**Kick-off: mini digital metal-gear servo**

Our customers build model aircraft, helicopters and small robots. They strip the gears of light servos and have no room for larger ones. We need a mini digital servo with metal gears, supplied with its arm. Plan for 10,000 a year at a factory cost below €40.

**Performance at 7.4 V**
- 0.57 N·m peak for a few seconds, 0.14 N·m lasting, 750°/s, about 4 W in normal work.
- Holds a lasting 1.5 kg pull on the pushrod and moves it at least 14 mm.
- At least 110° under command, with hard stops outside that.
- Free play at the arm under 1.5°.
- No more than 25 g without the lead.

**What it fits**
- A tray opening of 23.5 x 12.5 mm. The bar at its lead end is fitted after the servo; under that bar there is room for the lead, 7 mm wide and 4 mm deep.
- Four M2 screws, 28 mm apart along the body and 7.2 mm across.
- 25 mm of depth below the tray's top face and 17 mm of height above it.
- Above the tray the body stands between two ribs, 14 mm apart and 10 mm high. The arm swings over them.
- The shaft must take the usual 25-tooth hobby arms of the 5 mm class.

**Electrical**
- 4.8 to 8.4 V, from a receiver or a two-cell lithium pack.
- Position commanded by 1 to 2 ms pulses. Neutral and end points can be set.
- A 250 mm lead with a three-way plug at 2.54 mm pitch, supply in the middle.

**Use**
- Dry weather, some dust, any attitude. Waterproofing is not asked for.
- Linkages jam. A jam must not burn the servo out.
- People unplug it by pulling the lead. The pull must not reach the solder joints.

Processes and suppliers are open.

## Design

**Where the pushrod hooks on**

A lasting 1.5 kg is 14.7 N, so 0.14 N·m allows a radius of at most 9.5 mm. With 62° commanded each way, a 14 mm stroke needs at least 14 / (2 sin 62°) = 7.9 mm. I put the outer link hole at 9.3 mm, which gives 16.4 mm of stroke. A full pack raises the stall torque to 0.57 x 8.4 / 7.4 = 0.65 N·m, or 70 N at that hole. Teeth, shaft and arm are checked at that.

**An upright motor**

A coreless motor of 10 x 12 mm gives 3.6 mN·m stalled and 26,000 rpm at 7.4 V. If the gears pass on 78%, the ratio must be 0.57 / (0.0036 x 0.78) = 203. The shaft then runs at 128 rpm, or 768°/s, without load.

Laid flat, motor and shaft take 14 of the roughly 22 mm inside the tray opening. That leaves nothing to spare beside an 8 x 9 mm potentiometer, and the first mesh becomes a crown gear. Upright, the motor fills one end, the output shaft and potentiometer the other, and all gears are spur gears.

**Four meshes folded onto two pins**

With three meshes and 3.2:1 in the last, the others need 8:1. A 9-tooth pinion then drives 72 teeth, and at module 0.2 that wheel is 14.6 mm across, too wide for the ribs. Four meshes fit: 9:41 and 12:43 at module 0.2, 9:35 at 0.25 and 10:32 at 0.3.

In a straight line their centres add up to 22.3 mm. With the last wheel's 4.95 mm radius that passes the roughly 24 mm between the mounting screws' heads. So the train folds back: gears 1 and 3 share a middle pin and gear 2 has an outer one. Gear 1 lies lowest, in a well. Wheel 3 lies over the output wheel, 0.2 mm clear of it. There the output shaft necks down to 3.2 mm, which leaves 0.2 mm to wheel 3; the 3.6 mm stem would touch its teeth.

**Teeth, and gears in one piece**

The last mesh carries 0.65 N·m / 4.8 mm = 135 N on 2.6 mm of face. With a form factor near 0.3 that is about 580 MPa at the root, so these gears are case-hardening steel 16MnCr5. The motor pinion carries only 4.5 N and is brass.

Pinions are shifted outward by half a module against undercut and wheels inward by the same, so the centre distances stay standard. Cutting each compound gear as two parts and pressing them together would squeeze pinion rims as thin as 0.34 mm, and adds an operation. The cost aim points to metal injection moulding: wheel, pinion and thrust faces come out in one piece. Bores are reamed before hardening and gauged after. The motor pinion is cut from drawn pinion wire.

**Pins that bend, and a pedestal**

The middle pin carries the hardest-loaded gear. The well's floor is only 1 mm thick above the motor, too thin to hold it. A pedestal therefore rises inside a cup-shaped gear 1. It gives the 1.4 mm pin a seat 2.6 mm deep and shortens its span from 9.2 to 6.9 mm. I estimate 550 MPa of bending in the pin at rated stall and 230 MPa at the edge of its seat, both still to be tested. The second figure rules out a moulded plastic case.

**Three slices of aluminium**

The case is 6061-T6, anodised. The middle slice holds the motor in a 10.04 mm bore with heat-sink paste, over 7 mm of its length. Die castings would still need every seat and bore machined, so at this volume I mill all three slices. The cover's pin sockets and bearing seat are cut in one set-up, to keep the axes parallel. Spigots locate the slices. Four M1.2 x 20 screws run down the corners and hold by 1.9 mm of thread in the bottom. The mounting tabs are part of the cover.

**The output shaft and its stops**

The bearing must pass over the 4.9 mm spline, so the upper one is 5 x 8 x 2. The lower is 3 x 6 x 2. Ball bearings go only here; the compound gears run greased on their pins, which saves cost. The neck is the weakest section in torsion: 16 x 650 / (π x 3.2³) = 101 MPa.

A lug under the output wheel runs in an arc slot of the deck and stops the shaft at 90° each way. It takes 650 / 3.55 = 183 N when pressed against an end.

**Sensing, board and lead**

A magnetic sensor on the main board would sit 11 mm below the shaft's end, so it would need a second board. A 5 kilohm potentiometer fits directly under the shaft. Its slit D shaft springs 0.04 mm in the socket, without backlash.

The FR4 board, 20.2 x 9.3 x 0.8 mm, lies across the bottom and is soldered to the motor's pins. It carries a microcontroller, a 3.3 V regulator and a bridge of four MOSFETs rated for 4 A; a full pack drives 1.6 A at stall. Three looped wires join the potentiometer.

The three 1.1 mm wires of the lead leave through a TPE grommet. The case squeezes its neck by 0.3 mm each way, and its foot grips the board's free end.

**A nylon arm**

A milled metal arm needs a fine internal spline cut in each piece. Moulded PA6 gets it from the tool, and the cost aim decides. At 70 N the arm's root sees 70 x 5.8 / 8.1 = 50 MPa, which is high for damp nylon. The lasting load gives 11 MPa. Damp PA6 yields near 45 MPa, and a broken arm leaves a model out of control, so the arm is moulded with 30% glass, which holds about 100 MPa damp. The notch where the arms meet isn't in that sum, so a stall on a damp arm is to be tested.

**Building it, and getting back in**

The motor, with its pinion pressed on, enters the middle slice from below and is screwed from above. The potentiometer follows, then the board with lead and grommet. Lower bearing, pins, gear 1 and gear 2 go in from above. The output gear and gear 3 go down together, in mesh. Cover, bottom and screws close the case, then come labels, calibration and arm. For service, take off the arm, peel back the labels and undo four screws: the gears are then open from above and the board from below.

**Against the brief**

*Drive.* Peak torque is reached by calculation, with the 78% to be tested, but its few seconds are missed: at standstill the jam guard ends it after 0.5 s. Before release it needs a longer motor, for which the tray leaves 25 - 20.1 = 4.9 mm, to give 0.57 N·m at the same speed with less heat, and a controller that holds it to that torque, so that the guard can wait. The motor's length and the guard's delay have to be worked out from the winding's heating; mass will rise, and so will stall torque if that limit fails. The lasting 0.14 N·m is a quarter of stall, and its heating is to be tested. Speed comes to 768°/s by the ratio, unloaded at 7.4 V; drag in the greased gears can use up that 2% margin, so it is to be tested. At the lasting load the motor draws about 0.35 A, or 2.6 W; 4 W in work is to be measured. The 1.5 kg pull needs 0.137 N·m, so it depends on that heating test. Stroke is met at 16.4 mm for the 14 asked and travel at 124° for 110°, with stops outside it at 90° each way. Free play is estimated at 1° and is to be tested.

*Mass and fit.* Mass is met with the present motor: 20 g rated, and about 21 g when I add up the pieces without the lead. The longer motor adds up to 4.3 g x 4.9 / 12 = 1.8 g, and the deeper case about 1 g. That makes nearly 24 g of the 25 allowed, so mass is to be checked again. The tray is met: 23 x 12.2 mm over the labels in 23.5 x 12.5, a grommet 5.8 mm wide and 3.5 mm high that stands out 3.4 mm, in the 7 x 4 mm under the bar, and 2.4 mm holes at the given pitches. Depth is 20.1 mm of 25 below the tray and height 14.5 mm of 17 above it, to the arm screw's head. The 12 mm cover stands between the ribs, 14 mm apart, and the arm passes 11.7 mm above the tray, over their 10 mm. The spline has the usual 25 teeth; its fit in bought arms is to be tested.

*Electrical and use.* The lead and plug are met: 250 mm, and three ways at 2.54 mm with the supply in the middle. The board is laid out for the supply range and pulses, but its firmware, which also stores neutral and end points, is still to be written, so all of these are to be tested. So is jam protection, once the guard has its longer delay: at present a cut to a quarter after 0.5 s, and an open bridge 3 s later. There is no fuse behind it. If the controller hangs or the bridge shorts, a lithium pack can overheat the servo until it burns, so before release the board's supply needs a resettable fuse; its rating has to be worked out so that the peak's few seconds don't trip it, but a stall with the bridge stuck on does. None of the changes needed before release is in the model yet: it still has the 12 mm motor in the shallower case, bearings that a stall overloads, and a board with neither the torque limit nor the fuse. Any attitude is met, since gears that pass over each other keep at least 0.1 mm after end play. The seams have no gasket, so fine dust is to be tested, as is a pull on the lead.

*Cost.* Not costed: quotes at 10,000 a year have to be set against the €40 before release. One-piece moulded gears, plain pins, the potentiometer and the nylon arm serve it.

*Weak spots still open.* A rated stall against a link in the worst direction loads the upper and lower bearings to an estimated 1.5 and 1.1 times their static rating, and a full pack adds a seventh. The spline and boss leave no room for a larger upper bearing. So both must give way to bearings of a higher static rating or to bronze bushes of the same size, whose friction and play have to be worked out. Reaming before hardening leaves more bore play than lapping after it would; if free play comes out above 1.5°, the bores have to be lapped. Running into a stop at full speed is untested: its shock on lug, teeth and middle pin has to be calculated, then tried, before release.

design.py (build123d, millimetres) builds the pieces and their assembly, and ends with product, the parts list, where each made piece names the folder of its shop programs. Its other words: bodies: what moves as one, the first standing still; joins: how the copies of a body hold; joints: a tree, each at 0 in the pose drawn; stops: copies that meet at the end of a range; couples: gears, screws, belts and cables; cables: drawn only; order: each copy with the way it comes from, and how far; show: about six seconds of the product at work; yearly: how many are made in a year; spec: the ratings, loads, sizes and flows of such a product; drives: what moves each axis; tools: tool points with their payload; tolerances: datums, sizes and fits that matter, by piece.

FILE: design.py
import math

from build123d import *


# ---- Case. Heights inside the middle case and the gear cover count from the upper seam.
CASE_L, CASE_W, CASE_R = 23, 12, 1
BOTTOM_H, MIDDLE_H, COVER_H = 8, 11, 8
SEAM_Z = BOTTOM_H + MIDDLE_H
EDGE = 0.25                                      # chamfer round the roof, the boss and the underside
SPIGOT_LEAD, LEAD_IN = 0.3, 0.15                 # chamfers of spigots, and of seats and sockets
ROOM_L, ROOM_W, ROOM_R = 21.6, 10.4, 3.5         # hollow of cover and bottom
SPIGOT_PLAY = 0.02                               # a side
FLOOR_T = 0.6
CEILING = 6.2
BOSS_D, BOSS_H, BOSS_HOLE_D = 8.8, 1, 5.2
TAB_SPAN, TAB_Z, TAB_T = 32, 1.1, 1.1
MOUNT_X, MOUNT_Y, MOUNT_D, MOUNT_SLOT_W = 28, 7.2, 2.4, 2    # mini servo mount: M2 screws, 28 apart

# ---- Case screws
SCREW_X, SCREW_Y = 21, 10
SCREW_D, SCREW_PITCH, SCREW_L = 1.2, 0.25, 20    # M1.2
SCREW_HEAD_D, SCREW_HEAD_H = 1.8, 0.8
SCREW_HOLE_D = 1.3
RECESS_R, RECESS_DEPTH = 1.3, 0.9
TAP_DEPTH, TAP_DRILL_DEPTH = 2.6, 3.4

# ---- Gear train, 203 to 1: module, teeth of the pinion, teeth of the wheel, profile shift
MESH_1 = (0.2, 9, 41, 0.5)                       # motor pinion to wheel 1
MESH_2 = (0.2, 12, 43, 0.5)                      # pinion 1 to wheel 2
MESH_3 = (0.25, 9, 35, 0.5)                      # pinion 2 to wheel 3
MESH_4 = (0.3, 10, 32, 0.5)                      # pinion 3 to the output gear
TIP_TRIM = 0.2                                   # in modules, off the pinions' tips, which leaves them lands over 0.4 modules
BACKLASH = 0.015                                 # off each tooth
PRESS = 0.012                                    # interference of gear pins and lower bearing
JOURNAL_FIT = 0.004                              # over size in the upper bearing (k5), under size in the lower (g5)
ROOT_CLEARANCE = 0.25                            # in modules; the root is rounded within it
END_PLAY = 0.1                                   # wheels and pinions that pass over each other keep twice this apart, or more


def centre_distance(mesh):
    module, pinion, wheel, _ = mesh
    return module * (pinion + wheel) / 2


def pinion_of(mesh):
    return dict(module=mesh[0], teeth=mesh[1], shift=mesh[3], trim=TIP_TRIM)


def wheel_of(mesh):
    return dict(module=mesh[0], teeth=mesh[2], shift=-mesh[3])


def tip_d(module, teeth, shift, trim=0):
    return module * (teeth + 2 + 2 * shift - 2 * trim)


def root_d(module, teeth, shift):
    return module * (teeth - 2 - 2 * ROOT_CLEARANCE + 2 * shift)


OUTPUT_X = 5.6
MIDDLE_X = OUTPUT_X - centre_distance(MESH_4)
OUTER_X = MIDDLE_X - centre_distance(MESH_3)
MOTOR_X = MIDDLE_X - centre_distance(MESH_1)

# ---- Deck of the middle case
DECK, BRIDGE, WELL_FLOOR = 1.5, 0.4, -3          # under the output wheel, wheel 2 and wheel 1
WELL_D = 8.8
PEDESTAL_D, PEDESTAL_TOP = 3.6, -0.7             # rises into the first gear: the middle pin has a deep seat and a short span
MOTOR_SEAT, POT_SEAT = -4, -5.7
BOSS_ROOM_D, BOSS_ROOM_TOP = 4.2, -3.4           # for the motor's bearing boss
PINION_ROOM_D, PINION_ROOM_TOP = 3, -1.8
PASSAGE_D = 6.1                                  # guides the lower bearing down to its seat
POT_ROOM_L, POT_ROOM_W, POT_ROOM_R = 10.4, 8.8, 3
POT_ROOM_X = (ROOM_L - POT_ROOM_L) / 2
NEST_DEPTH, NEST_PLAY = 2, 0.1                   # the nest takes the potentiometer one way round, within 3 degrees; play a side
LIP_H, LIP_FROM, LIP_TO = 0.8, -3, 8.5           # locates the bottom case
PILOT_PLAY = 0.04                                # of the motor's can and the potentiometer's boss, on the diameter

# ---- Gear pins and compound gears
MIDDLE_PIN_D, MIDDLE_PIN_L = 1.4, 10.8
OUTER_PIN_D, OUTER_PIN_L = 1, 8.6
PIN_TOP, SOCKET_TOP = 7.5, 7.6
PIN_SEATS = [(MIDDLE_X, PEDESTAL_TOP, MIDDLE_PIN_D, MIDDLE_PIN_L), (OUTER_X, BRIDGE, OUTER_PIN_D, OUTER_PIN_L)]   # x, mouth, pin
PIN_PLAY = 0.015                                 # in the gears' bores: reamed before hardening, where a gear maker laps them after
SOCKET_PLAY = 0.03                               # in the cover's sockets, cut in one set-up with the bearing seat
BORE_LEAD = 0.1                                  # chamfer at the end of a bore that meets the pin first
HUB_D, THRUST_H = 2.6, 0.15                      # a gear thrusts on its hub and on a plain boss beyond its pinion, never on teeth
CUP_D, CUP_BORE, CUP_DRAFT = 5.6, 4, 0.1         # wheel 1 hangs on a cup round the pedestal
# face: width of the wheel's teeth; web, hub: thickness under the pinion; drop: of the wheel; phase, length: of the pinion's teeth; boss: its diameter
GEAR_1 = dict(wheel=wheel_of(MESH_1), pinion=pinion_of(MESH_2), face=0.8, web=0.85, hub=0.15, drop=2.3, phase=0.5, length=1.1, boss=2, pin=MIDDLE_PIN_D)
GEAR_2 = dict(wheel=wheel_of(MESH_2), pinion=pinion_of(MESH_3), face=0.8, web=0.8, hub=0.2, drop=0, phase=0, length=4.55, boss=1.8, pin=OUTER_PIN_D)
GEAR_3 = dict(wheel=wheel_of(MESH_3), pinion=pinion_of(MESH_4), face=1.3, web=1.3, hub=0.25, drop=0, phase=0.5, length=2.85, boss=2, pin=MIDDLE_PIN_D)
GEAR_1_Z = PEDESTAL_TOP + GEAR_1["hub"] + GEAR_1["web"]
GEAR_2_Z = BRIDGE + GEAR_2["hub"] + GEAR_2["web"]
GEAR_3_Z = GEAR_1_Z + GEAR_1["length"] + 2 * THRUST_H + GEAR_3["length"]

# ---- Output gear, from the upper seam
SPLINE = dict(module=0.2, teeth=25, shift=-0.3, pressure_angle=30)   # hobby servo spline, 25 teeth, 5 mm
SPLINE_D, SPLINE_FROM, SHAFT_TOP, SPLINE_CHAMFER = 4.9, 8.4, 12.8, 0.3
UPPER_BEARING, UPPER_BEARING_Z = (5, 8, 2), 6.3  # MR85: bore, outside, width
LOWER_BEARING = (3, 6, 2)                        # MR63
LOWER_BEARING_Z, LOWER_SEAT_D = WELL_FLOOR - LOWER_BEARING[2], LOWER_BEARING[1] - PRESS
SEAT_PLAY = 0.015                                # the cover slips over the upper bearing
UPPER_SEAT_D, UPPER_SEAT_TOP = UPPER_BEARING[1] + SEAT_PLAY, UPPER_BEARING_Z + UPPER_BEARING[2] + END_PLAY
LOWER_JOURNAL_D, UPPER_JOURNAL_D = LOWER_BEARING[0] - JOURNAL_FIT, UPPER_BEARING[0] + JOURNAL_FIT
RING_T, RING_EDGE = 0.45, 0.08                   # of a bearing's inner ring, and its chamfer
RELIEF_D, RELIEF_H = 6.8, 0.1                    # keeps the cover off the inner ring
OUTPUT_WHEEL_Z, OUTPUT_FACE = 1.75, 2.6
STEM_D, NECK_D = 3.6, 3.2
COLLAR_D, COLLAR_T = 5.6, 0.25
KEY_D, KEY_FLAT, KEY_DEPTH = 1.5, 0.55, 2        # the potentiometer's D shaft, and the depth of its socket
KEY_GRIP, KEY_FUNNEL = 0.04, 0.45                # the slit shaft springs this far: it has no backlash, and slides along the socket
SOCKET_D, SOCKET_FLAT = KEY_D + 0.01, KEY_FLAT - KEY_GRIP
STOP_R, LUG_W, LUG_H, LUG_ANGLE = 3.55, 1.2, 1.35, 10       # stop lug under the wheel, its angle each way
STOP_SLOT_W, STOP_SLOT_DEPTH = 1.5, 1.4
TRAVEL = 90                                      # each way, to the stops
STOP_SLOT_ANGLE = TRAVEL + LUG_ANGLE - math.degrees((STOP_SLOT_W - LUG_W) / 2 / STOP_R)

# ---- Horn, from the end of the shaft
HORN_SPAN, HORN_TIP_W, HORN_ROOT_W, HORN_T, HORN_TOP = 24, 5, 5.3, 1.8, 1.8
HORN_HUB_D, HORN_SOCKET_DEPTH = 7.3, 2.3
HORN_RECESS_D, HORN_WEB = 6, 1.2
HORN_HOLE_D, HORN_HOLES = 1, (7, 9.3)
HORN_EDGE_R, HORN_CROTCH_R, HORN_FILLET = 0.25, 0.9, 0.3
HORN_ANGLE, HORN_SCREW_ANGLE = 26, 55
SPLINE_PLAY = 0.04                               # on the diameter
SPLINE_GRIP, SPLINE_LEAD = 0.02, 0.45            # interference across each tooth, and the chamfer of the socket's mouth
DRAFT = 1                                        # degrees, on the hub
HORN_SCREW_D, HORN_SCREW_PITCH, HORN_SCREW_L = 2.5, 0.45, 5          # M2.5
HORN_SCREW_HEAD_D, HORN_SCREW_HEAD_H, HORN_SCREW_HOLE_D = 4.5, 1.6, 2.7
SHAFT_TAP_DEPTH, SHAFT_DRILL_DEPTH = 4.6, 5.4

# ---- Motor and potentiometer
MOTOR_D, MOTOR_L, MOTOR_BOSS_D, MOTOR_BOSS_H = 10, 12, 4, 0.5
MOTOR_SHAFT_D, MOTOR_SHAFT_L = 0.8, 2
MOTOR_PIN_D, MOTOR_PIN_L, MOTOR_PIN_PITCH = 0.6, 1.3, 7
MOTOR_PINION_L = 1.4
KNURL_RIDGES, KNURL_D, KNURL_W = 8, 0.83, 0.03   # on the shaft's end: the ridges bite into the pinion, so its thin hub needn't be stretched
MOTOR_SCREW_R, MOTOR_SCREW_ANGLE = 3.5, 105      # two M1.2 holes in its face, each way from +X: it fits one way round only
MOTOR_SCREW_L, MOTOR_SCREW_Z, MOTOR_TAP_DEPTH = 3, -2.2, 1.7
COUNTERBORE_D = 2.1
CAN_T, CAN_FACE, CAN_CAP, ROTOR_D, ROTOR_L, ROTOR_T = 0.5, 1.8, 1.2, 8.6, 7.7, 0.4
UNIT_PLAY = 0.03                                 # between the parts of a bought unit
POT_L, POT_W, POT_R, POT_H, POT_BOSS_D, POT_BOSS_H = 9, 8, 2.6, 3.5, 5, 0.5
POT_X = (POT_W - POT_L) / 2                      # middle of its body, which is longer on the side of the lugs
POT_SHAFT_L, POT_SLIT_W, POT_FLOAT, WIPER_D, WIPER_T = 2.4, 0.3, 0.15, 6, 1   # float: of its shaft, each way
POT_LUG_X, POT_LUG_PITCH, POT_LUG = -3.6, 1.6, (0.3, 0.9, 1.2)
NEST = (POT_L + 2 * NEST_PLAY, POT_W + 2 * NEST_PLAY, POT_R + NEST_PLAY)

# ---- Board
BOARD_L, BOARD_W, BOARD_R, BOARD_T = 20.2, 9.3, 3.1, 0.8
BOARD_Z = SEAM_Z + MOTOR_SEAT - MOTOR_L - BOARD_T
MOTOR_PADS = [(MOTOR_X, side * MOTOR_PIN_PITCH / 2) for side in (1, -1)]
LEAD_PADS = [(6.4, k * 1.8) for k in (1, 0, -1)]                     # signal, supply, ground
POT_PADS = [(0.2, k * POT_LUG_PITCH) for k in (-1, 0, 1)]            # 3.3 V, wiper, ground
PAD_HOLE_D, POT_PAD_HOLE_D = 0.8, 0.5
LOOP_R, LOOP_Z, LOOP_SWEEP = 1.85, 6.5, 315      # service loop of the potentiometer's wires

# ---- Lead, grommet and plug
WIRE_D, POT_WIRE_D = 1.1, 0.6
LEAD_Z = 6.8
NOTCH_W, NOTCH_H = 4.6, 2 * (BOTTOM_H - LEAD_Z)  # in the bottom case
NOTCH_LEAD = 0.3
SQUEEZE = 0.3                                    # the case takes this off the grommet's neck: 19% of its rubber
GROMMET_FLANGE_W, GROMMET_FLANGE_H, GROMMET_FLANGE_T = 5.8, 3.5, 1.1
GROMMET_NOSE_W, GROMMET_NOSE_H, GROMMET_OUT, GROMMET_TAPER = 5.3, 3.1, 3.4, 5
GROMMET_R, GROMMET_TIP_R = 0.6, 0.4
GROMMET_INNER_T, GROMMET_INNER_H, GROMMET_NECK_R = 1, 3.4, 0.2
FOOT_W, FOOT_T, FOOT_SHELF, FOOT_GRIP = 4, 1.5, 3, 0.1               # the grommet's foot, whose slot grips the free end of the board
WALL_T = (CASE_L - ROOM_L) / 2
PLUG_L, PLUG_W, PLUG_H, PLUG_PITCH = 14, 7.9, 2.6, 2.54              # JR servo plug
PLUG_KEY, PLUG_ENTRY_L, PLUG_ENTRY_W, PLUG_SOCKET_W = 0.6, 3, 1.6, 0.9
LEAD_BEND = 3.4                                  # from the board to the grommet
LEAD_RUN = [(19.5, 7.2, 20), (24, 6.5, 25), (29.5, 5.9, 25), (42, 5.3, 0)]   # x, z and roll outside the grommet
COIL_X, COIL_R, COIL_TURNS, COIL_STEP = 52, 6.5, 3.5, 1.25           # the rest of the 250 mm
PLUG_Y = 3.5
TAIL_R = 2 * COIL_R + COIL_TURNS * COIL_STEP - PLUG_Y
PLUG_X = COIL_X - TAIL_R

# ---- Films
LABEL_T, INSULATOR_T = 0.1, 0.1
LABEL_W, LABEL_H, LABEL_R, LABEL_X, LABEL_Z = 10.2, 17, 0.8, -4, 10.8

UP = (Align.CENTER, Align.CENTER, Align.MIN)
DOWN = (Align.CENTER, Align.CENTER, Align.MAX)


def level(z):
    return Plane.XY.offset(z)


def polar(radius, angle):
    return radius * math.cos(angle), radius * math.sin(angle)


def motor_screws(x=MOTOR_X):
    """Their places, for a motor whose axis is at x."""
    along, across = polar(MOTOR_SCREW_R, math.radians(MOTOR_SCREW_ANGLE))
    return [(x + along, side * across) for side in (1, -1)]


def toothed(module, teeth, shift, trim=0, pressure_angle=20, outside=None, backlash=BACKLASH, phase=0):
    """Outline of an involute gear with a tooth on +X; outside: a blank smaller than the full tips."""
    pressure = math.radians(pressure_angle)
    base = module * teeth / 2 * math.cos(pressure)
    root, tip = root_d(module, teeth, shift) / 2, (outside or tip_d(module, teeth, shift, trim)) / 2
    thickness = module * (math.pi / 2 + 2 * shift * math.tan(pressure)) - backlash

    def half_tooth(radius):
        angle = math.acos(min(base / radius, 1))
        return thickness / (module * teeth) + math.tan(pressure) - pressure - math.tan(angle) + angle

    foot = root + ROOT_CLEARANCE * module
    flank = [foot + (tip - foot) * k / 4 for k in range(5)]
    with BuildSketch() as outline:
        with BuildLine():
            for tooth in range(teeth):
                at, pitch = 2 * math.pi * (tooth + phase) / teeth, 2 * math.pi / teeth
                rising = [polar(r, at - half_tooth(r)) for r in flank]
                falling = [polar(r, at + half_tooth(r)) for r in reversed(flank)]
                Spline(*rising)
                ThreePointArc(rising[-1], polar(tip, at), falling[0])
                Spline(*falling)
                ThreePointArc(falling[-1], polar(root, at + pitch / 2), polar(foot, at + pitch - half_tooth(foot)))
        make_face()
    return outline.sketch


def turned(points):
    """Half section through (radius, z) points, to be revolved about Z."""
    with BuildSketch(Plane.XZ) as section:
        with BuildLine():
            Polyline(*points, close=True)
        make_face()
    return section.sketch


def d_section(diameter, flat):
    with BuildSketch() as section:
        Circle(diameter / 2)
        with Locations((flat, 0)):
            Rectangle(diameter, diameter, align=(Align.MIN, Align.CENTER), mode=Mode.SUBTRACT)
    return section.sketch


def rim(part, z, diameter):
    """The round edges of that diameter at that height."""
    return [e for e in part.edges().filter_by(GeomType.CIRCLE) if abs(e.arc_center.Z - z) < 1e-4 and abs(2 * e.radius - diameter) < 1e-4]


def make_gear_cover():
    with BuildPart() as cover:
        with BuildSketch():
            RectangleRounded(CASE_L, CASE_W, CASE_R)
        extrude(amount=COVER_H - RECESS_DEPTH)
        # Roof, with an open recess for a screw head at each corner
        with BuildSketch(level(COVER_H - RECESS_DEPTH)):
            Rectangle(CASE_L, CASE_W)
            with GridLocations(SCREW_X + 2 * RECESS_R, SCREW_Y + 2 * RECESS_R, 2, 2):
                RectangleRounded(4 * RECESS_R, 4 * RECESS_R, RECESS_R, mode=Mode.SUBTRACT)
        extrude(amount=RECESS_DEPTH)
        chamfer(cover.edges().group_by(Axis.Z)[-1], EDGE)
        with Locations((OUTPUT_X, 0, COVER_H)):
            Cylinder(BOSS_D / 2, BOSS_H, align=UP)
        chamfer(cover.edges().group_by(Axis.Z)[-1], EDGE)
        # Mounting tabs
        with BuildSketch(level(TAB_Z)):
            RectangleRounded(TAB_SPAN, CASE_W, CASE_R)
            with GridLocations(MOUNT_X, MOUNT_Y, 2, 2):
                Circle(MOUNT_D / 2, mode=Mode.SUBTRACT)
            with GridLocations(TAB_SPAN, 0, 2, 1):
                SlotCenterToCenter(TAB_SPAN - MOUNT_X, MOUNT_SLOT_W, mode=Mode.SUBTRACT)
        extrude(amount=TAB_T)
        # Gear room, bearing seat and pin sockets
        with BuildSketch():
            RectangleRounded(ROOM_L, ROOM_W, ROOM_R)
        extrude(amount=CEILING, mode=Mode.SUBTRACT)
        with Locations((OUTPUT_X, 0)):
            Cylinder(UPPER_SEAT_D / 2, UPPER_SEAT_TOP, align=UP, mode=Mode.SUBTRACT)
            Cylinder(RELIEF_D / 2, UPPER_SEAT_TOP + RELIEF_H, align=UP, mode=Mode.SUBTRACT)
            Cylinder(BOSS_HOLE_D / 2, COVER_H + BOSS_H, align=UP, mode=Mode.SUBTRACT)
        for x, pin in ((MIDDLE_X, MIDDLE_PIN_D), (OUTER_X, OUTER_PIN_D)):
            with Locations((x, 0)):
                Cylinder((pin + SOCKET_PLAY) / 2, SOCKET_TOP, align=UP, mode=Mode.SUBTRACT)
        for diameter in (UPPER_SEAT_D, MIDDLE_PIN_D + SOCKET_PLAY, OUTER_PIN_D + SOCKET_PLAY):
            chamfer(rim(cover, CEILING, diameter), LEAD_IN)
        with GridLocations(SCREW_X, SCREW_Y, 2, 2):
            Cylinder(SCREW_HOLE_D / 2, COVER_H, align=UP, mode=Mode.SUBTRACT)
    return cover.part


def make_middle_case():
    spigot = (ROOM_L - 2 * SPIGOT_PLAY, ROOM_W - 2 * SPIGOT_PLAY, ROOM_R - SPIGOT_PLAY)
    with BuildPart() as case:
        with BuildSketch():
            RectangleRounded(CASE_L, CASE_W, CASE_R)
        extrude(amount=-MIDDLE_H)
        # The deck is the spigot for the cover; it steps down under wheel 2
        with BuildSketch():
            RectangleRounded(*spigot)
        extrude(amount=DECK)
        chamfer(case.edges().group_by(Axis.Z)[-1], SPIGOT_LEAD)
        with Locations((MIDDLE_X, 0, BRIDGE)):
            Box(CASE_L, CASE_W, DECK, align=(Align.MAX, Align.CENTER, Align.MIN), mode=Mode.SUBTRACT)
        # Lip for the bottom case
        with BuildSketch(level(-MIDDLE_H)):
            RectangleRounded(*spigot)
        extrude(amount=-LIP_H)
        chamfer(case.edges().group_by(Axis.Z)[0], SPIGOT_LEAD)
        with Locations((LIP_FROM - CASE_L / 2, 0, -MIDDLE_H), (LIP_TO + CASE_L / 2, 0, -MIDDLE_H)):
            Box(CASE_L, CASE_W, LIP_H, align=DOWN, mode=Mode.SUBTRACT)
        # From below: motor bore, and the potentiometer's room and nest
        for diameter, top in ((MOTOR_D + PILOT_PLAY, MOTOR_SEAT), (BOSS_ROOM_D, BOSS_ROOM_TOP), (PINION_ROOM_D, PINION_ROOM_TOP)):
            with Locations((MOTOR_X, 0, top)):
                Cylinder(diameter / 2, MIDDLE_H + LIP_H, align=DOWN, mode=Mode.SUBTRACT)
        with BuildSketch(level(POT_SEAT - NEST_DEPTH)):
            with Locations((POT_ROOM_X, 0)):
                RectangleRounded(POT_ROOM_L, POT_ROOM_W, POT_ROOM_R)
        extrude(amount=-MIDDLE_H, mode=Mode.SUBTRACT)
        with BuildSketch(level(POT_SEAT)):
            with Locations((OUTPUT_X + POT_X, 0)):
                RectangleRounded(*NEST)
        extrude(amount=-NEST_DEPTH, mode=Mode.SUBTRACT)
        # From above: well of wheel 1 with its pedestal, bearing seat, stop slot, pin seats and the motor's screws
        with Locations((MIDDLE_X, 0, WELL_FLOOR)):
            Cylinder(WELL_D / 2, MIDDLE_H, align=UP, mode=Mode.SUBTRACT)
            Cylinder(PEDESTAL_D / 2, PEDESTAL_TOP - WELL_FLOOR, align=UP)
        with Locations((OUTPUT_X, 0, WELL_FLOOR)):
            Cylinder(PASSAGE_D / 2, MIDDLE_H, align=UP, mode=Mode.SUBTRACT)
        with Locations((OUTPUT_X, 0, LOWER_BEARING_Z)):
            Cylinder(LOWER_SEAT_D / 2, MIDDLE_H, align=UP, mode=Mode.SUBTRACT)
            Cylinder((POT_BOSS_D + PILOT_PLAY) / 2, MIDDLE_H, mode=Mode.SUBTRACT)
        with BuildSketch(level(DECK)):
            SlotArc(CenterArc((OUTPUT_X, 0), STOP_R, -STOP_SLOT_ANGLE, 2 * STOP_SLOT_ANGLE, mode=Mode.PRIVATE), STOP_SLOT_W)
        extrude(amount=-STOP_SLOT_DEPTH, mode=Mode.SUBTRACT)
        for x, mouth, pin, length in PIN_SEATS:
            with Locations((x, 0, PIN_TOP - length)):
                Cylinder((pin - PRESS) / 2, length, align=UP, mode=Mode.SUBTRACT)
            chamfer(rim(case, mouth, pin - PRESS), BORE_LEAD)
        with Locations((0, 0, BRIDGE)), Locations(*motor_screws()):
            CounterBoreHole(SCREW_HOLE_D / 2, COUNTERBORE_D / 2, BRIDGE - MOTOR_SCREW_Z, BRIDGE - MOTOR_SEAT)
        with GridLocations(SCREW_X, SCREW_Y, 2, 2):
            Cylinder(SCREW_HOLE_D / 2, MIDDLE_H, align=DOWN, mode=Mode.SUBTRACT)
    return case.part


def make_bottom_case():
    with BuildPart() as case:
        with BuildSketch():
            RectangleRounded(CASE_L, CASE_W, CASE_R)
        extrude(amount=BOTTOM_H)
        chamfer(case.edges().group_by(Axis.Z)[0], EDGE)
        with BuildSketch(level(FLOOR_T)):
            RectangleRounded(ROOM_L, ROOM_W, ROOM_R)
        extrude(amount=BOTTOM_H, mode=Mode.SUBTRACT)
        # Notch for the grommet, with a lead-in that squeezes its neck
        with BuildSketch(Plane.YZ.offset(CASE_L / 2)):
            side = [(NOTCH_W / 2, BOTTOM_H - NOTCH_H), (NOTCH_W / 2, BOTTOM_H - NOTCH_LEAD), (NOTCH_W / 2 + NOTCH_LEAD, BOTTOM_H)]
            Polygon(*side, *[(-y, z) for y, z in reversed(side)], align=None)
        extrude(amount=-2 * WALL_T, mode=Mode.SUBTRACT)
        with Locations((0, 0, BOTTOM_H)), GridLocations(SCREW_X, SCREW_Y, 2, 2):
            Cylinder(SCREW_D / 2, TAP_DEPTH, align=DOWN, mode=Mode.SUBTRACT)
            Cylinder((SCREW_D - SCREW_PITCH) / 2, TAP_DRILL_DEPTH, align=DOWN, mode=Mode.SUBTRACT)
    return case.part


def compound_gear(gear, pinion_first=False):
    """Wheel and pinion in one piece; z = 0 is the face that the pinion stands on. pinion_first: that end goes onto the pin."""
    # Moulded as one, where a gear maker with finer hobs presses a pinion into its wheel
    bore, web, back = gear["pin"] + PIN_PLAY, gear["web"], gear["drop"] + gear["face"]
    with BuildPart() as part:
        with BuildSketch(level(-back)):
            add(toothed(**gear["wheel"]))
        extrude(amount=gear["face"])
        if gear["drop"]:
            Cone(CUP_D / 2 + CUP_DRAFT, CUP_D / 2, gear["drop"], align=DOWN)
            with Locations((0, 0, -web)):
                Cone(CUP_BORE / 2 + CUP_DRAFT, CUP_BORE / 2, back - web, align=DOWN, mode=Mode.SUBTRACT)
        extrude(toothed(**gear["pinion"], phase=gear["phase"]), amount=gear["length"], dir=(0, 0, 1))
        Cylinder(gear["boss"] / 2, gear["length"] + THRUST_H, align=UP)
        Cylinder(HUB_D / 2, web + gear["hub"], align=DOWN)
        Hole(bore / 2)
        chamfer(rim(part, gear["length"] + THRUST_H if pinion_first else -web - gear["hub"], bore), BORE_LEAD)
    return part.part


def make_first_gear():
    return compound_gear(GEAR_1)


def make_second_gear():
    return compound_gear(GEAR_2)


def make_third_gear():
    return compound_gear(GEAR_3, pinion_first=True)


def make_motor_pinion():
    with BuildPart() as part:
        extrude(toothed(**pinion_of(MESH_1)), amount=MOTOR_PINION_L, dir=(0, 0, -1))
        Hole(MOTOR_SHAFT_D / 2)
    return part.part


def make_output_gear():
    lower, upper, c = LOWER_JOURNAL_D / 2, UPPER_JOURNAL_D / 2, LEAD_IN
    spline = SPLINE_D / 2
    with BuildPart() as part:
        revolve(turned([(0, LOWER_BEARING_Z), (lower - c, LOWER_BEARING_Z), (lower, LOWER_BEARING_Z + c), (lower, WELL_FLOOR),
                        (STEM_D / 2, WELL_FLOOR), (STEM_D / 2, OUTPUT_WHEEL_Z), (NECK_D / 2, OUTPUT_WHEEL_Z),
                        (NECK_D / 2, UPPER_BEARING_Z - COLLAR_T), (COLLAR_D / 2, UPPER_BEARING_Z - COLLAR_T), (COLLAR_D / 2, UPPER_BEARING_Z),
                        (upper, UPPER_BEARING_Z), (upper, SPLINE_FROM), (0, SPLINE_FROM)]), Axis.Z)
        with BuildSketch(level(OUTPUT_WHEEL_Z)):
            add(toothed(**wheel_of(MESH_4)))
        extrude(amount=OUTPUT_FACE)
        with BuildSketch(level(SPLINE_FROM)):
            add(toothed(**SPLINE, outside=SPLINE_D, phase=HORN_ANGLE * SPLINE["teeth"] / 360))
        extrude(amount=SHAFT_TOP - SPLINE_FROM)
        revolve(turned([(spline - SPLINE_CHAMFER, SHAFT_TOP), (spline + c, SHAFT_TOP - SPLINE_CHAMFER - c), (spline + c, SHAFT_TOP)]), Axis.Z, mode=Mode.SUBTRACT)
        with Locations((0, 0, SHAFT_TOP)):
            CounterSinkHole(HORN_SCREW_D / 2, HORN_SCREW_D / 2 + c, SHAFT_TAP_DEPTH, 90)
            Cylinder((HORN_SCREW_D - HORN_SCREW_PITCH) / 2, SHAFT_DRILL_DEPTH, align=DOWN, mode=Mode.SUBTRACT)
        with BuildSketch(level(LOWER_BEARING_Z)):
            add(d_section(SOCKET_D, SOCKET_FLAT))
        extrude(amount=KEY_DEPTH, mode=Mode.SUBTRACT)
        with Locations((0, 0, LOWER_BEARING_Z)):
            Cone(SOCKET_FLAT + KEY_FUNNEL, 0, SOCKET_FLAT + KEY_FUNNEL, align=UP, mode=Mode.SUBTRACT)
        with BuildSketch(level(OUTPUT_WHEEL_Z)):
            SlotArc(CenterArc((0, 0), STOP_R, -LUG_ANGLE, 2 * LUG_ANGLE, mode=Mode.PRIVATE), LUG_W)
        extrude(amount=LUG_H, dir=(0, 0, -1))
    return part.part


def make_horn():
    tip = (HORN_SPAN - HORN_TIP_W) / 2
    underside = HORN_TOP - HORN_T
    crest = root_d(SPLINE["module"], SPLINE["teeth"], SPLINE["shift"]) / 2
    with BuildSketch() as arm:
        Polygon((0, -HORN_ROOT_W / 2), (tip, -HORN_TIP_W / 2), (tip, HORN_TIP_W / 2), (0, HORN_ROOT_W / 2), align=None)
        with Locations((tip, 0)):
            Circle(HORN_TIP_W / 2)
    with BuildPart() as horn:
        with BuildSketch(level(underside)) as cross:
            with PolarLocations(0, 4):
                add(arm.sketch)
            fillet(cross.vertices().sort_by_distance((0, 0, 0))[:4], HORN_CROTCH_R)
        extrude(amount=HORN_T)
        fillet(horn.edges().group_by(Axis.Z)[-1], HORN_EDGE_R)
        with BuildSketch(level(underside)):
            Circle(HORN_HUB_D / 2)
        extrude(amount=-underside - HORN_SOCKET_DEPTH, taper=DRAFT)
        fillet(rim(horn, underside, HORN_HUB_D), HORN_FILLET)
        # Socket for the 25-tooth servo spline
        extrude(toothed(**SPLINE, outside=SPLINE_D + SPLINE_PLAY, backlash=BACKLASH + SPLINE_GRIP), amount=HORN_SOCKET_DEPTH, dir=(0, 0, -1), mode=Mode.SUBTRACT)
        with Locations((0, 0, -HORN_SOCKET_DEPTH)):
            Cone(crest + SPLINE_LEAD, crest - SPLINE_LEAD, 2 * SPLINE_LEAD, align=UP, mode=Mode.SUBTRACT)
        with Locations((0, 0, HORN_TOP)):
            CounterBoreHole(HORN_SCREW_HOLE_D / 2, HORN_RECESS_D / 2, HORN_TOP - HORN_WEB)
            for radius in HORN_HOLES:
                with PolarLocations(radius, 4):
                    Hole(HORN_HOLE_D / 2)
        fillet(rim(horn, HORN_WEB, HORN_RECESS_D), HORN_FILLET)
    return horn.part


def make_grommet():
    """x = 0 is the outside of the end wall, z = 0 the middle of the lead."""
    sole, board, end = FLOOR_T + INSULATOR_T - LEAD_Z, BOARD_Z - LEAD_Z, (BOARD_L - CASE_L) / 2
    low, high = board + FOOT_GRIP / 2, board + BOARD_T - FOOT_GRIP / 2
    jaw, shelf, flange = -WALL_T - FOOT_T, -WALL_T - FOOT_SHELF, NOTCH_H / 2 - GROMMET_INNER_H
    with BuildPart() as grommet:
        # The inner flange hooks behind the sides and the floor of the notch
        with BuildSketch(Plane.YZ.offset(-WALL_T)):
            with Locations((0, (NOTCH_H - GROMMET_INNER_H) / 2)):
                RectangleRounded(GROMMET_FLANGE_W, GROMMET_INNER_H, GROMMET_R)
        extrude(amount=-GROMMET_INNER_T)
        # The foot stands on the floor of the case; the board lies on its shelf and under its jaw
        with BuildSketch(Plane.XZ):
            Polygon((-WALL_T, sole), (-WALL_T, flange), (jaw, flange), (jaw, high + LEAD_IN), (jaw + LEAD_IN, high), (end, high), (end, low),
                    (shelf + SPIGOT_LEAD, low), (shelf, low - SPIGOT_LEAD), (shelf, sole), align=None)
        extrude(amount=FOOT_W / 2, both=True)
        # Both follow the round corners of the room
        with BuildSketch():
            with Locations((-CASE_L / 2, 0)):
                RectangleRounded(ROOM_L, ROOM_W, ROOM_R)
        extrude(amount=LEAD_Z, both=True, mode=Mode.INTERSECT)
        # Neck, outer flange and tapered nose
        with BuildSketch(Plane.YZ):
            RectangleRounded(NOTCH_W + SQUEEZE, NOTCH_H + SQUEEZE, GROMMET_NECK_R)
        extrude(amount=-WALL_T - LEAD_IN)
        with BuildSketch(Plane.YZ):
            RectangleRounded(GROMMET_FLANGE_W, GROMMET_FLANGE_H, GROMMET_R)
        extrude(amount=GROMMET_FLANGE_T)
        with BuildSketch(Plane.YZ.offset(GROMMET_FLANGE_T)):
            RectangleRounded(GROMMET_NOSE_W, GROMMET_NOSE_H, GROMMET_R + GROMMET_NECK_R)
        extrude(amount=GROMMET_OUT - GROMMET_FLANGE_T, taper=GROMMET_TAPER)
        fillet(grommet.edges().group_by(Axis.X)[-1], GROMMET_TIP_R)
        with BuildSketch(Plane.YZ):
            SlotOverall(3 * WIRE_D, WIRE_D)
        extrude(amount=2 * GROMMET_OUT, both=True, mode=Mode.SUBTRACT)
    return grommet.part


def make_control_board():
    with BuildPart() as board:
        with BuildSketch():
            RectangleRounded(BOARD_L, BOARD_W, BOARD_R)
            with Locations(*MOTOR_PADS, *LEAD_PADS):
                Circle(PAD_HOLE_D / 2, mode=Mode.SUBTRACT)
            with Locations(*POT_PADS):
                Circle(POT_PAD_HOLE_D / 2, mode=Mode.SUBTRACT)
        extrude(amount=BOARD_T)
    return board.part


def film(length, width, radius, thickness):
    with BuildPart() as part:
        with BuildSketch():
            RectangleRounded(length, width, radius)
        extrude(amount=thickness)
    return part.part


def make_insulator():
    return film(BOARD_L, BOARD_W, BOARD_R, INSULATOR_T)


def make_label():
    return film(LABEL_W, LABEL_H, LABEL_R, LABEL_T)


# ---- Bought parts
def pan_screw(d, length, head_d, head_h):
    r, wing, depth = head_d / 2, 0.3 * head_d, 0.75 * head_h
    with BuildPart() as screw:
        with BuildSketch(Plane.XZ) as section:
            with BuildLine():
                Polyline((0, head_h), (0, -length), (0.4 * d, -length), (d / 2, 0.1 * d - length), (d / 2, 0), (r, 0), (r, 0.7 * head_h))
                TangentArc((0, head_h), (r, 0.7 * head_h), tangent=(1, 0))
            make_face()
            fillet(section.vertices().group_by(Axis.X)[-1], 0.28 * head_h)
        revolve(axis=Axis.Z)
        # Cross recess
        for plane in (Plane.XZ, Plane.YZ):
            with BuildSketch(plane):
                Polygon((-wing / 3, head_h - depth), (wing / 3, head_h - depth), (wing, head_h), (-wing, head_h), align=None)
            extrude(amount=head_d / 13, both=True, mode=Mode.SUBTRACT)
        with Locations((0, 0, head_h)):
            Cone(0.1 * wing, 0.6 * wing, depth, align=DOWN, mode=Mode.SUBTRACT)
    return screw.part


def make_case_screw():
    return pan_screw(SCREW_D, SCREW_L, SCREW_HEAD_D, SCREW_HEAD_H)


def make_motor_screw():
    return pan_screw(SCREW_D, MOTOR_SCREW_L, SCREW_HEAD_D, SCREW_HEAD_H)


def make_horn_screw():
    return pan_screw(HORN_SCREW_D, HORN_SCREW_L, HORN_SCREW_HEAD_D, HORN_SCREW_HEAD_H)


def dowel(d, length):
    with BuildPart() as pin:
        Cylinder(d / 2, length, align=UP)
        chamfer(pin.edges().filter_by(GeomType.CIRCLE), d / 10)
    return pin.part


def make_middle_pin():
    return dowel(MIDDLE_PIN_D, MIDDLE_PIN_L)


def make_outer_pin():
    return dowel(OUTER_PIN_D, OUTER_PIN_L)


def ring(inside, outside, width):
    with BuildPart() as part:
        Cylinder(outside / 2, width, align=UP)
        Hole(inside / 2)
        chamfer(part.edges().filter_by(GeomType.CIRCLE), RING_EDGE)
    return part.part


def make_upper_inner_ring():
    bore, _, width = UPPER_BEARING
    return ring(bore, bore + 2 * RING_T, width)


def make_upper_outer_ring():
    bore, outside, width = UPPER_BEARING
    return ring(bore + 2 * RING_T + UNIT_PLAY, outside, width)


def make_lower_inner_ring():
    bore, _, width = LOWER_BEARING
    return ring(bore, bore + 2 * RING_T, width)


def make_lower_outer_ring():
    bore, outside, width = LOWER_BEARING
    return ring(bore + 2 * RING_T + UNIT_PLAY, outside, width)


def make_motor_can():
    """Can, tapped face, end cap with its two pins, and the fixed magnet inside the winding."""
    with BuildPart() as can:
        Cylinder(MOTOR_D / 2, MOTOR_L, align=DOWN)
        chamfer(can.edges().filter_by(GeomType.CIRCLE), SPIGOT_LEAD)
        Cylinder(MOTOR_BOSS_D / 2, MOTOR_BOSS_H, align=UP)
        with Locations((0, 0, -CAN_FACE)):
            Cylinder(MOTOR_D / 2 - CAN_T, MOTOR_L - CAN_FACE - CAN_CAP, align=DOWN, mode=Mode.SUBTRACT)
            Cylinder(ROTOR_D / 2 - 1.5 * ROTOR_T, ROTOR_L, align=DOWN)
        with Locations(*motor_screws(0)):
            Cylinder(SCREW_D / 2, MOTOR_TAP_DEPTH, align=DOWN, mode=Mode.SUBTRACT)
        with Locations((0, 0, MOTOR_BOSS_H)):
            Cylinder((MOTOR_SHAFT_D + UNIT_PLAY) / 2, MOTOR_L, align=DOWN, mode=Mode.SUBTRACT)
        with Locations((0, 0, -MOTOR_L)), GridLocations(0, MOTOR_PIN_PITCH, 1, 2):
            Cylinder(MOTOR_PIN_D / 2, MOTOR_PIN_L, align=DOWN)
    return can.part


def make_motor_rotor():
    """The coreless winding, a cup on the shaft."""
    back = CAN_CAP + UNIT_PLAY - MOTOR_L
    with BuildPart() as rotor:
        with Locations((0, 0, back)):
            Cylinder(ROTOR_D / 2, ROTOR_L + CAN_T, align=UP)
        with Locations((0, 0, back + CAN_CAP)):
            Cylinder(ROTOR_D / 2 - ROTOR_T, ROTOR_L, align=UP, mode=Mode.SUBTRACT)
        with Locations((0, 0, MOTOR_SHAFT_L)):
            Cylinder(MOTOR_SHAFT_D / 2, MOTOR_SHAFT_L + MOTOR_L - CAN_CAP / 2, align=DOWN)
        chamfer(rotor.edges().group_by(Axis.Z)[-1], MOTOR_SHAFT_D / 10)
        with BuildSketch(level(MOTOR_SHAFT_L - MOTOR_PINION_L)):
            with PolarLocations(0, KNURL_RIDGES):
                Rectangle(KNURL_D, KNURL_W, align=(Align.MIN, Align.CENTER))
            Circle(KNURL_D / 2, mode=Mode.INTERSECT)
        extrude(amount=MOTOR_PINION_L - SPIGOT_LEAD)
    return rotor.part


def make_potentiometer():
    with BuildPart() as pot:
        with BuildSketch():
            with Locations((POT_X, 0)):
                RectangleRounded(POT_L, POT_W, POT_R)
        extrude(amount=-POT_H)
        chamfer(pot.edges().group_by(Axis.Z)[-1], SPIGOT_LEAD)
        Cylinder(POT_BOSS_D / 2, POT_BOSS_H, align=UP)
        chamfer(pot.edges().group_by(Axis.Z)[-1], LEAD_IN)
        with Locations((0, 0, POT_BOSS_H)):
            Cylinder((KEY_D + UNIT_PLAY) / 2, POT_H, align=DOWN, mode=Mode.SUBTRACT)
        with Locations((0, 0, -POT_H / 2)):
            Cylinder(WIPER_D / 2 + UNIT_PLAY, WIPER_T + 2 * POT_FLOAT, mode=Mode.SUBTRACT)
        with Locations((POT_LUG_X, 0, -POT_H)), GridLocations(0, POT_LUG_PITCH, 1, 3):
            Box(*POT_LUG, align=DOWN)
    return pot.part


def make_potentiometer_shaft():
    with BuildPart() as shaft:
        with Locations((0, 0, POT_BOSS_H)):
            Cylinder(KEY_D / 2, POT_H - POT_FLOAT, align=DOWN)
        with Locations((0, 0, -POT_H / 2)):
            Cylinder(WIPER_D / 2, WIPER_T)
        extrude(d_section(KEY_D, KEY_FLAT), amount=POT_SHAFT_L)
        chamfer(shaft.edges().group_by(Axis.Z)[-1], LEAD_IN)
        with Locations(((KEY_FLAT - KEY_D / 2) / 2, 0, POT_BOSS_H)):
            Box(POT_SLIT_W, KEY_D, POT_SHAFT_L, align=UP, mode=Mode.SUBTRACT)
    return shaft.part


def make_plug():
    """JR servo plug with its three crimped sockets at 2.54; the wires come in at x = 0, and two bevels key it."""
    with BuildPart() as plug:
        Box(PLUG_L, PLUG_W, PLUG_H, align=(Align.MIN, Align.CENTER, Align.CENTER))
        chamfer(plug.edges().filter_by(Axis.X).group_by(Axis.Z)[0], PLUG_KEY)
        with GridLocations(0, PLUG_PITCH, 1, 3):
            Box(2 * PLUG_ENTRY_L, PLUG_ENTRY_W, PLUG_ENTRY_W, mode=Mode.SUBTRACT)
            with Locations((PLUG_L, 0)):
                Box(PLUG_L, PLUG_SOCKET_W, PLUG_SOCKET_W, mode=Mode.SUBTRACT)
            with Locations((0.7 * PLUG_L, 0, PLUG_H / 2)):
                Box(PLUG_ENTRY_L, PLUG_ENTRY_W, PLUG_KEY, mode=Mode.SUBTRACT)
    return plug.part

if __name__ == "__main__":
    seam = Location((0, 0, SEAM_Z))
    output = seam * Location((OUTPUT_X, 0, 0))
    motor = seam * Location((MOTOR_X, 0, MOTOR_SEAT))
    case_screw, motor_screw, label = make_case_screw(), make_motor_screw(), make_label()
    assembly = Compound(children=[
        seam * make_middle_case(),  # Middle case-1
        seam * make_gear_cover(),  # Gear cover-1
        Location((0, 0, 0)) * make_bottom_case(),  # Bottom case-1
        *[seam * Location((0, 0, COVER_H - RECESS_DEPTH)) * place * case_screw for place in GridLocations(SCREW_X, SCREW_Y, 2, 2)],  # Case screw
        motor * make_motor_can(),  # Motor-1
        motor * make_motor_rotor(),  # Motor rotor-1
        *[seam * Location((x, y, MOTOR_SCREW_Z)) * motor_screw for x, y in motor_screws()],  # Motor screw
        motor * Location((0, 0, MOTOR_SHAFT_L)) * make_motor_pinion(),  # Motor pinion-1
        seam * Location((MIDDLE_X, 0, PIN_TOP - MIDDLE_PIN_L)) * make_middle_pin(),  # Middle pin-1
        seam * Location((OUTER_X, 0, PIN_TOP - OUTER_PIN_L)) * make_outer_pin(),  # Outer pin-1
        seam * Location((MIDDLE_X, 0, GEAR_1_Z)) * make_first_gear(),  # First gear-1
        seam * Location((OUTER_X, 0, GEAR_2_Z)) * make_second_gear(),  # Second gear-1
        seam * Location((MIDDLE_X, 0, GEAR_3_Z), (180, 0, 0)) * make_third_gear(),  # Third gear-1
        output * make_output_gear(),  # Output gear-1
        output * Location((0, 0, UPPER_BEARING_Z)) * make_upper_inner_ring(),  # Upper bearing inner ring-1
        output * Location((0, 0, UPPER_BEARING_Z)) * make_upper_outer_ring(),  # Upper bearing outer ring-1
        output * Location((0, 0, LOWER_BEARING_Z)) * make_lower_inner_ring(),  # Lower bearing inner ring-1
        output * Location((0, 0, LOWER_BEARING_Z)) * make_lower_outer_ring(),  # Lower bearing outer ring-1
        output * Location((0, 0, POT_SEAT)) * make_potentiometer(),  # Potentiometer-1
        output * Location((0, 0, POT_SEAT)) * make_potentiometer_shaft(),  # Potentiometer shaft-1
        output * Location((0, 0, SHAFT_TOP), (0, 0, HORN_ANGLE)) * make_horn(),  # Horn-1
        output * Location((0, 0, SHAFT_TOP + HORN_WEB), (0, 0, HORN_SCREW_ANGLE)) * make_horn_screw(),  # Horn screw-1
        Location((0, 0, BOARD_Z)) * make_control_board(),  # Control board-1
        Location((0, 0, FLOOR_T)) * make_insulator(),  # Insulating sheet-1
        Location((CASE_L / 2, 0, LEAD_Z)) * make_grommet(),  # Grommet-1
        *[Location((LABEL_X, side * CASE_W / 2, LABEL_Z), (-90 * side, 0, 0)) * label for side in (-1, 1)],  # Label
        Location((PLUG_X, PLUG_Y, PLUG_H / 2), (0, 0, -90)) * make_plug(),  # Plug-1
    ])

UPPER_UNIT, LOWER_UNIT = "ball bearing MR85 5x8x2, greased", "ball bearing MR63 3x6x2, greased"
MOTOR_UNIT = "coreless DC motor 10 x 12, 7.4 V, 1.4 A and 3.6 mN m at stall, 26000 rpm, knurled shaft 0.8, face tapped 2 x M1.2"
POT_UNIT = "servo potentiometer 8 x 9, 5 kohm linear, 220 degrees, slit D shaft 1.5 with 0.3 of end float"
GEAR_STEEL = "case-hardening steel 16MnCr5"
LINK_X, LINK_Y = polar(HORN_HOLES[-1], math.radians(HORN_ANGLE))
ABOVE, BELOW = [0, 0, 1], [0, 0, -1]


def hinge(name, body, x, **more):
    return {"name": name, "type": "hinge", "on": "case", "moves": body, "at": [x, 0, SEAM_Z], "axis": ABOVE, **more}


def male(d, pitch, length):
    return [{"male": True, "d": d, "pitch": pitch, "from": [0, 0, 0], "to": [0, 0, -length]}]


def lead_wire(k):
    """Way of one wire of the ribbon, from its pad to the plug; k is 1, 0 or -1 across it."""
    x, pad_y = LEAD_PADS[1 - k]
    y, rise = k * WIRE_D, LEAD_Z - LEAD_BEND
    way = [["case", [x, pad_y, BOARD_Z + BOARD_T], ABOVE],
           ["case", [x + LEAD_BEND * (1 - math.sqrt(0.5)), (y + pad_y) / 2, rise + LEAD_BEND * math.sqrt(0.5)]],
           *[["case", [along, y, LEAD_Z], [1, 0, 0]] for along in (x + LEAD_BEND, CASE_L / 2 + GROMMET_OUT)],
           *[["case", [along, dy, z + dz]] for along, z, roll in LEAD_RUN for dy, dz in [polar(y, math.radians(roll))]]]
    # It turns on edge in the first half turn of the coil, and lies flat again at the plug
    on_edge = 1.5 * WIRE_D + 0.05
    for eighth in range(round(8 * COIL_TURNS) + 1):
        turns, twist = eighth / 8, min(eighth / 4, 1) * math.pi / 2
        dy, dx = polar(COIL_R + COIL_STEP * turns - y * math.cos(twist), 2 * math.pi * turns)
        z = on_edge + (LEAD_RUN[-1][1] - on_edge) * math.cos(twist) ** 2 - y * math.sin(twist)
        way.append(["case", [COIL_X + dx, COIL_R - dy, z]])
    for angle in (math.pi / 6, math.pi / 3):
        dy, dx = polar(TAIL_R - y * math.sin(angle), angle)
        way.append(["case", [COIL_X - dx, PLUG_Y + dy, on_edge - y * math.cos(angle)]])
    return way + [["case", [PLUG_X + k * PLUG_PITCH, PLUG_Y - depth, PLUG_H / 2], [0, -1, 0]] for depth in (0, PLUG_ENTRY_L)]


def potentiometer_wire(x, y):
    """From its lug round the service loop to its pad; it passes itself half a pitch aside."""
    lug_x, lug_z, aside = OUTPUT_X + POT_LUG_X, SEAM_Z + POT_SEAT - POT_H - POT_LUG[2], POT_LUG_PITCH / 2
    way = [["case", [lug_x, y, lug_z], BELOW]]
    for angle in range(0, LOOP_SWEEP + 1, 45):
        dx, dz = polar(LOOP_R, math.radians(angle))
        way.append(["case", [lug_x + LOOP_R - dx, y + aside * angle / LOOP_SWEEP, LOOP_Z - dz]])
    return way + [["case", [(x + lug_x) / 2, y + aside, LOOP_Z], [-1, 0, -1.3]], ["case", [x, y, BOARD_Z + BOARD_T], BELOW]]


product = {
    "name": "Mini digital metal-gear servo",
    "yearly": 10000,
    "pieces": {
        "Gear cover": {"folder": "gear_cover", "material": "aluminium 6061-T6", "finish": "#e4e4e9 anodised aluminium"},
        "Middle case": {"folder": "middle_case", "material": "aluminium 6061-T6", "finish": "#38b574 anodised aluminium"},
        "Bottom case": {"folder": "bottom_case", "material": "aluminium 6061-T6", "finish": "#e4e4e9 anodised aluminium"},
        "Output gear": {"folder": "output_gear", "material": GEAR_STEEL, "finish": "nickel"},
        "Motor pinion": {"folder": "motor_pinion", "material": "brass C360", "finish": "brass"},
        "First gear": {"folder": "first_gear", "material": GEAR_STEEL, "finish": "steel"},
        "Second gear": {"folder": "second_gear", "material": GEAR_STEEL, "finish": "steel"},
        "Third gear": {"folder": "third_gear", "material": GEAR_STEEL, "finish": "steel"},
        "Horn": {"folder": "horn", "material": "PA6-GF30", "finish": "#f8f6fa plastic"},
        "Grommet": {"folder": "grommet", "material": "TPE", "finish": "black rubber"},
        "Control board": {"folder": "control_board", "material": "FR4", "finish": "green plastic"},
        "Insulating sheet": {"folder": "insulator", "material": "PET", "finish": "white plastic"},
        "Label": {"folder": "label", "material": "PET", "finish": "black plastic"},
        "Case screw": {"bought": "pan head screw M1.2x20, cross recess, thread lock", "material": "steel", "finish": "nickel steel", "threads": male(SCREW_D, SCREW_PITCH, SCREW_L)},
        "Motor screw": {"bought": "pan head screw M1.2x3, cross recess, thread lock", "material": "steel", "finish": "nickel steel", "threads": male(SCREW_D, SCREW_PITCH, MOTOR_SCREW_L)},
        "Horn screw": {"bought": "pan head screw M2.5x5 JIS B 1111, cross recess, thread lock", "material": "steel", "finish": "blackened steel", "threads": male(HORN_SCREW_D, HORN_SCREW_PITCH, HORN_SCREW_L)},
        "Middle pin": {"bought": "hardened and ground dowel pin 1.4 x 10.8", "material": "bearing steel 100Cr6", "finish": "steel"},
        "Outer pin": {"bought": "hardened and ground dowel pin 1 x 8.6", "material": "bearing steel 100Cr6", "finish": "steel"},
        "Upper bearing inner ring": {"bought": UPPER_UNIT, "material": "steel", "finish": "steel", "grams": 0.1},
        "Upper bearing outer ring": {"bought": UPPER_UNIT, "material": "steel", "finish": "steel", "grams": 0.2},
        "Lower bearing inner ring": {"bought": LOWER_UNIT, "material": "steel", "finish": "steel", "grams": 0.07},
        "Lower bearing outer ring": {"bought": LOWER_UNIT, "material": "steel", "finish": "steel", "grams": 0.13},
        "Motor": {"bought": MOTOR_UNIT, "material": "steel", "finish": "zinc steel", "grams": 3.7,
                  "threads": [{"male": False, "d": SCREW_D, "pitch": SCREW_PITCH, "from": [x, y, 0], "to": [x, y, -MOTOR_TAP_DEPTH]} for x, y in motor_screws(0)]},
        "Motor rotor": {"bought": MOTOR_UNIT, "material": "steel", "finish": "copper", "grams": 0.6},
        "Potentiometer": {"bought": POT_UNIT, "material": "PBT-GF30", "finish": "black plastic", "grams": 0.35},
        "Plug": {"bought": "JR servo plug, power and signal connector with 3 crimp sockets at 2.54, 8.4 V 3 A", "material": "PBT-GF30", "finish": "black plastic", "grams": 0.4},
        "Potentiometer shaft": {"bought": POT_UNIT, "material": "acetal (POM)", "finish": "black plastic", "grams": 0.15},
    },
    "bodies": {
        "case": [],
        "output": ["Output gear-1", "Upper bearing inner ring-1", "Lower bearing inner ring-1", "Potentiometer shaft-1", "Horn-1", "Horn screw-1"],
        "third gear": ["Third gear-1"],
        "second gear": ["Second gear-1"],
        "first gear": ["First gear-1"],
        "rotor": ["Motor rotor-1", "Motor pinion-1"],
    },
    # glue: neutral silicone behind the potentiometer, whose nest takes the torque, and the films' own adhesive. The pinion is pressed onto the knurl.
    # The other ring of each bearing is a slip fit, shut in by the case; the pins slip into the cover.
    # The potentiometer's shaft is only keyed, and floats further than the output gear: a push or pull on the horn goes to the bearings.
    "joins": [
        ["Potentiometer-1", "Middle case-1", "glue"], ["Control board-1", "Motor-1", "solder"],
        ["Motor pinion-1", "Motor rotor-1", "press"],
        ["Middle pin-1", "Middle case-1", "press"], ["Outer pin-1", "Middle case-1", "press"],
        ["Upper bearing inner ring-1", "Output gear-1", "press"], ["Lower bearing outer ring-1", "Middle case-1", "press"],
        ["Insulating sheet-1", "Bottom case-1", "glue"],
        *[[label, case, "glue"] for label in ("Label-1", "Label-2") for case in ("Gear cover-1", "Middle case-1", "Bottom case-1")],
    ],
    "joints": [
        hinge("output", "output", OUTPUT_X, range=[-TRAVEL, TRAVEL]),
        hinge("third gear", "third gear", MIDDLE_X),
        hinge("second gear", "second gear", OUTER_X),
        hinge("first gear", "first gear", MIDDLE_X),
        hinge("rotor", "rotor", MOTOR_X),
    ],
    "stops": [{"joint": "output", "at": side * TRAVEL, "between": ["Output gear-1", "Middle case-1"]} for side in (-1, 1)],
    "couples": [
        {"follows": "third gear", "drive": "output", "ratio": -MESH_4[2] / MESH_4[1], "between": ["Third gear-1", "Output gear-1"]},
        {"follows": "second gear", "drive": "third gear", "ratio": -MESH_3[2] / MESH_3[1], "between": ["Second gear-1", "Third gear-1"]},
        {"follows": "first gear", "drive": "second gear", "ratio": -MESH_2[2] / MESH_2[1], "between": ["First gear-1", "Second gear-1"]},
        {"follows": "rotor", "drive": "first gear", "ratio": -MESH_1[2] / MESH_1[1], "between": ["Motor pinion-1", "First gear-1"]},
    ],
    # Peak: 3.6 mN m x 203 x 0.78, for seconds; rated: a quarter of that. The controller keeps within 62 degrees each way.
    "drives": [{"joint": "output", "by": ["Motor-1", "Motor rotor-1"], "rated": 0.14, "peak": 0.57, "speed": 750, "brake": False}],
    "tools": [{"on": "Horn-1", "at": [OUTPUT_X + LINK_X, LINK_Y, SEAM_Z + SHAFT_TOP + HORN_TOP], "payload_kg": 1.5}],
    # Rails: VBAT, 4.8 to 8.4 V, 1.6 A at stall and laid out for 2.2, from the receiver through the plug and the 26 AWG red and brown wires to J1;
    # 3.3 V, 10 mA, from the regulator U2, for the controller U1 and the potentiometer.
    # Motor: bridge Q1 to Q4 (4 A), through its two pins in the board. Potentiometer: three wires, the wiper to U1's converter.
    # Command pulse: the orange wire to U1. There is no brake, fan or stop button; the gate resistors hold the bridge open until U1 drives it.
    # U1's firmware is loaded at TP1 and is not written here. It keeps 60 us of dead time, in which R7 and R8 shut the P-channel gates, and stores neutral and end points.
    # It guards the winding: 0.5 s at full duty with no travel at the wiper cuts back to a quarter, and 3 s more open the bridge until the command changes (67 K at 8.4 V).
    "cables": [
        *[{"d": WIRE_D, "finish": colour + " plastic", "through": lead_wire(k)} for k, colour in ((1, "#ffb024"), (0, "#f0342e"), (-1, "#7a4440"))],
        *[{"d": POT_WIRE_D, "finish": colour + " plastic", "through": potentiometer_wire(*pad)} for pad, colour in zip(POT_PADS, ("red", "white", "black"))],
    ],
    "order": [
        {"put": ["Middle case-1"]},
        {"group": "motor", "steps": [{"put": ["Motor-1", "Motor rotor-1"]}, {"put": ["Motor pinion-1"], "from": ABOVE, "travel": 4}]},
        # Heat-sink paste fills the play round the can
        {"put": ["@motor"], "from": BELOW, "travel": 15},
        {"put": ["Motor screw-1", "Motor screw-2"], "from": ABOVE, "travel": 8},
        # The potentiometer comes with its three wires on, and its shaft at mid track: the flat faces +X
        {"put": ["Potentiometer-1", "Potentiometer shaft-1"], "from": BELOW, "travel": 16},
        # The lead is threaded through the grommet and soldered, and the grommet slid onto the board; the plug is crimped on last
        {"group": "board", "steps": [{"put": ["Control board-1"]}, {"put": ["Grommet-1"], "from": [1, 0, 0], "travel": 5}]},
        # The potentiometer's wires have 12 of slack, and are soldered with the board held aside. Flexible adhesive beds it on the motor's end cap.
        {"put": ["@board"], "from": BELOW, "travel": 19},
        {"put": ["Lower bearing outer ring-1", "Lower bearing inner ring-1"], "from": ABOVE, "travel": 9},
        {"put": ["Middle pin-1", "Outer pin-1"], "from": ABOVE, "travel": 8},
        # Grease: 0.1 g of synthetic lithium grease with MoS2, NLGI 2, on both pins, all teeth and thrust faces, and in the D socket, as each gear goes in
        {"put": ["First gear-1"], "from": ABOVE, "travel": 16},
        {"put": ["Second gear-1"], "from": ABOVE, "travel": 18},
        {"group": "last stage", "steps": [
            {"put": ["Output gear-1"]},
            {"put": ["Upper bearing inner ring-1", "Upper bearing outer ring-1"], "from": ABOVE, "travel": 8},
            {"put": ["Third gear-1"], "from": [-1, 0, 0], "travel": 8}]},
        # Lowered in mesh, with the lug toward +X like the socket's flat. One after another, pin, journal, D shaft, teeth and lug find their places.
        {"put": ["@last stage"], "from": ABOVE, "travel": 22},
        {"put": ["Gear cover-1"], "from": ABOVE, "travel": 40},
        {"group": "bottom", "steps": [{"put": ["Bottom case-1"]}, {"put": ["Insulating sheet-1"], "from": ABOVE, "travel": 9}]},
        {"put": ["@bottom"], "from": BELOW, "travel": 32},
        {"put": [f"Case screw-{k}" for k in range(1, 5)], "from": ABOVE, "travel": 56},
        {"put": ["Label-1"], "from": [0, -1, 0], "travel": 5},
        {"put": ["Label-2"], "from": [0, 1, 0], "travel": 5},
        {"put": ["Plug-1"], "from": [0, -1, 0], "travel": 10},
        # Neutral and end points are calibrated over the signal wire before the horn goes on
        {"put": ["Horn-1"], "from": ABOVE, "travel": 44},
        {"put": ["Horn screw-1"], "from": ABOVE, "travel": 50},
    ],
    "show": [{"move": {"output": 62}, "seconds": 1.2}, {"move": {"output": -62}, "seconds": 2}, {"move": {"output": 30}, "seconds": 1.2}, {"move": {"output": -30}, "seconds": 0.9}, {"move": {"output": 0}, "seconds": 0.7}],
    # The gears' bores set the free play at the horn, which is 1 degree, and the D socket the grip of the slit shaft; both are gauged after hardening
    "tolerances": {
        **{name: {"general": "ISO 2768-mK", "features": [{"at": [0, 0, 0], "d": gear["pin"] + PIN_PLAY, "size": [0, 0.016], "ra": 0.8}]}
           for name, gear in (("First gear", GEAR_1), ("Second gear", GEAR_2), ("Third gear", GEAR_3))},
        "Output gear": {"general": "ISO 2768-mK", "features": [{"at": [-SOCKET_D / 2, 0, LOWER_BEARING_Z + KEY_DEPTH / 2], "size": [-0.03, 0.03]}]},
    },
    "spec": {"grams": 20, "volts": 7.4, "watts": 4, "rpm": 26000,
             "loads": [{"joint": "output", "newton_metres": 0.57}]},
}
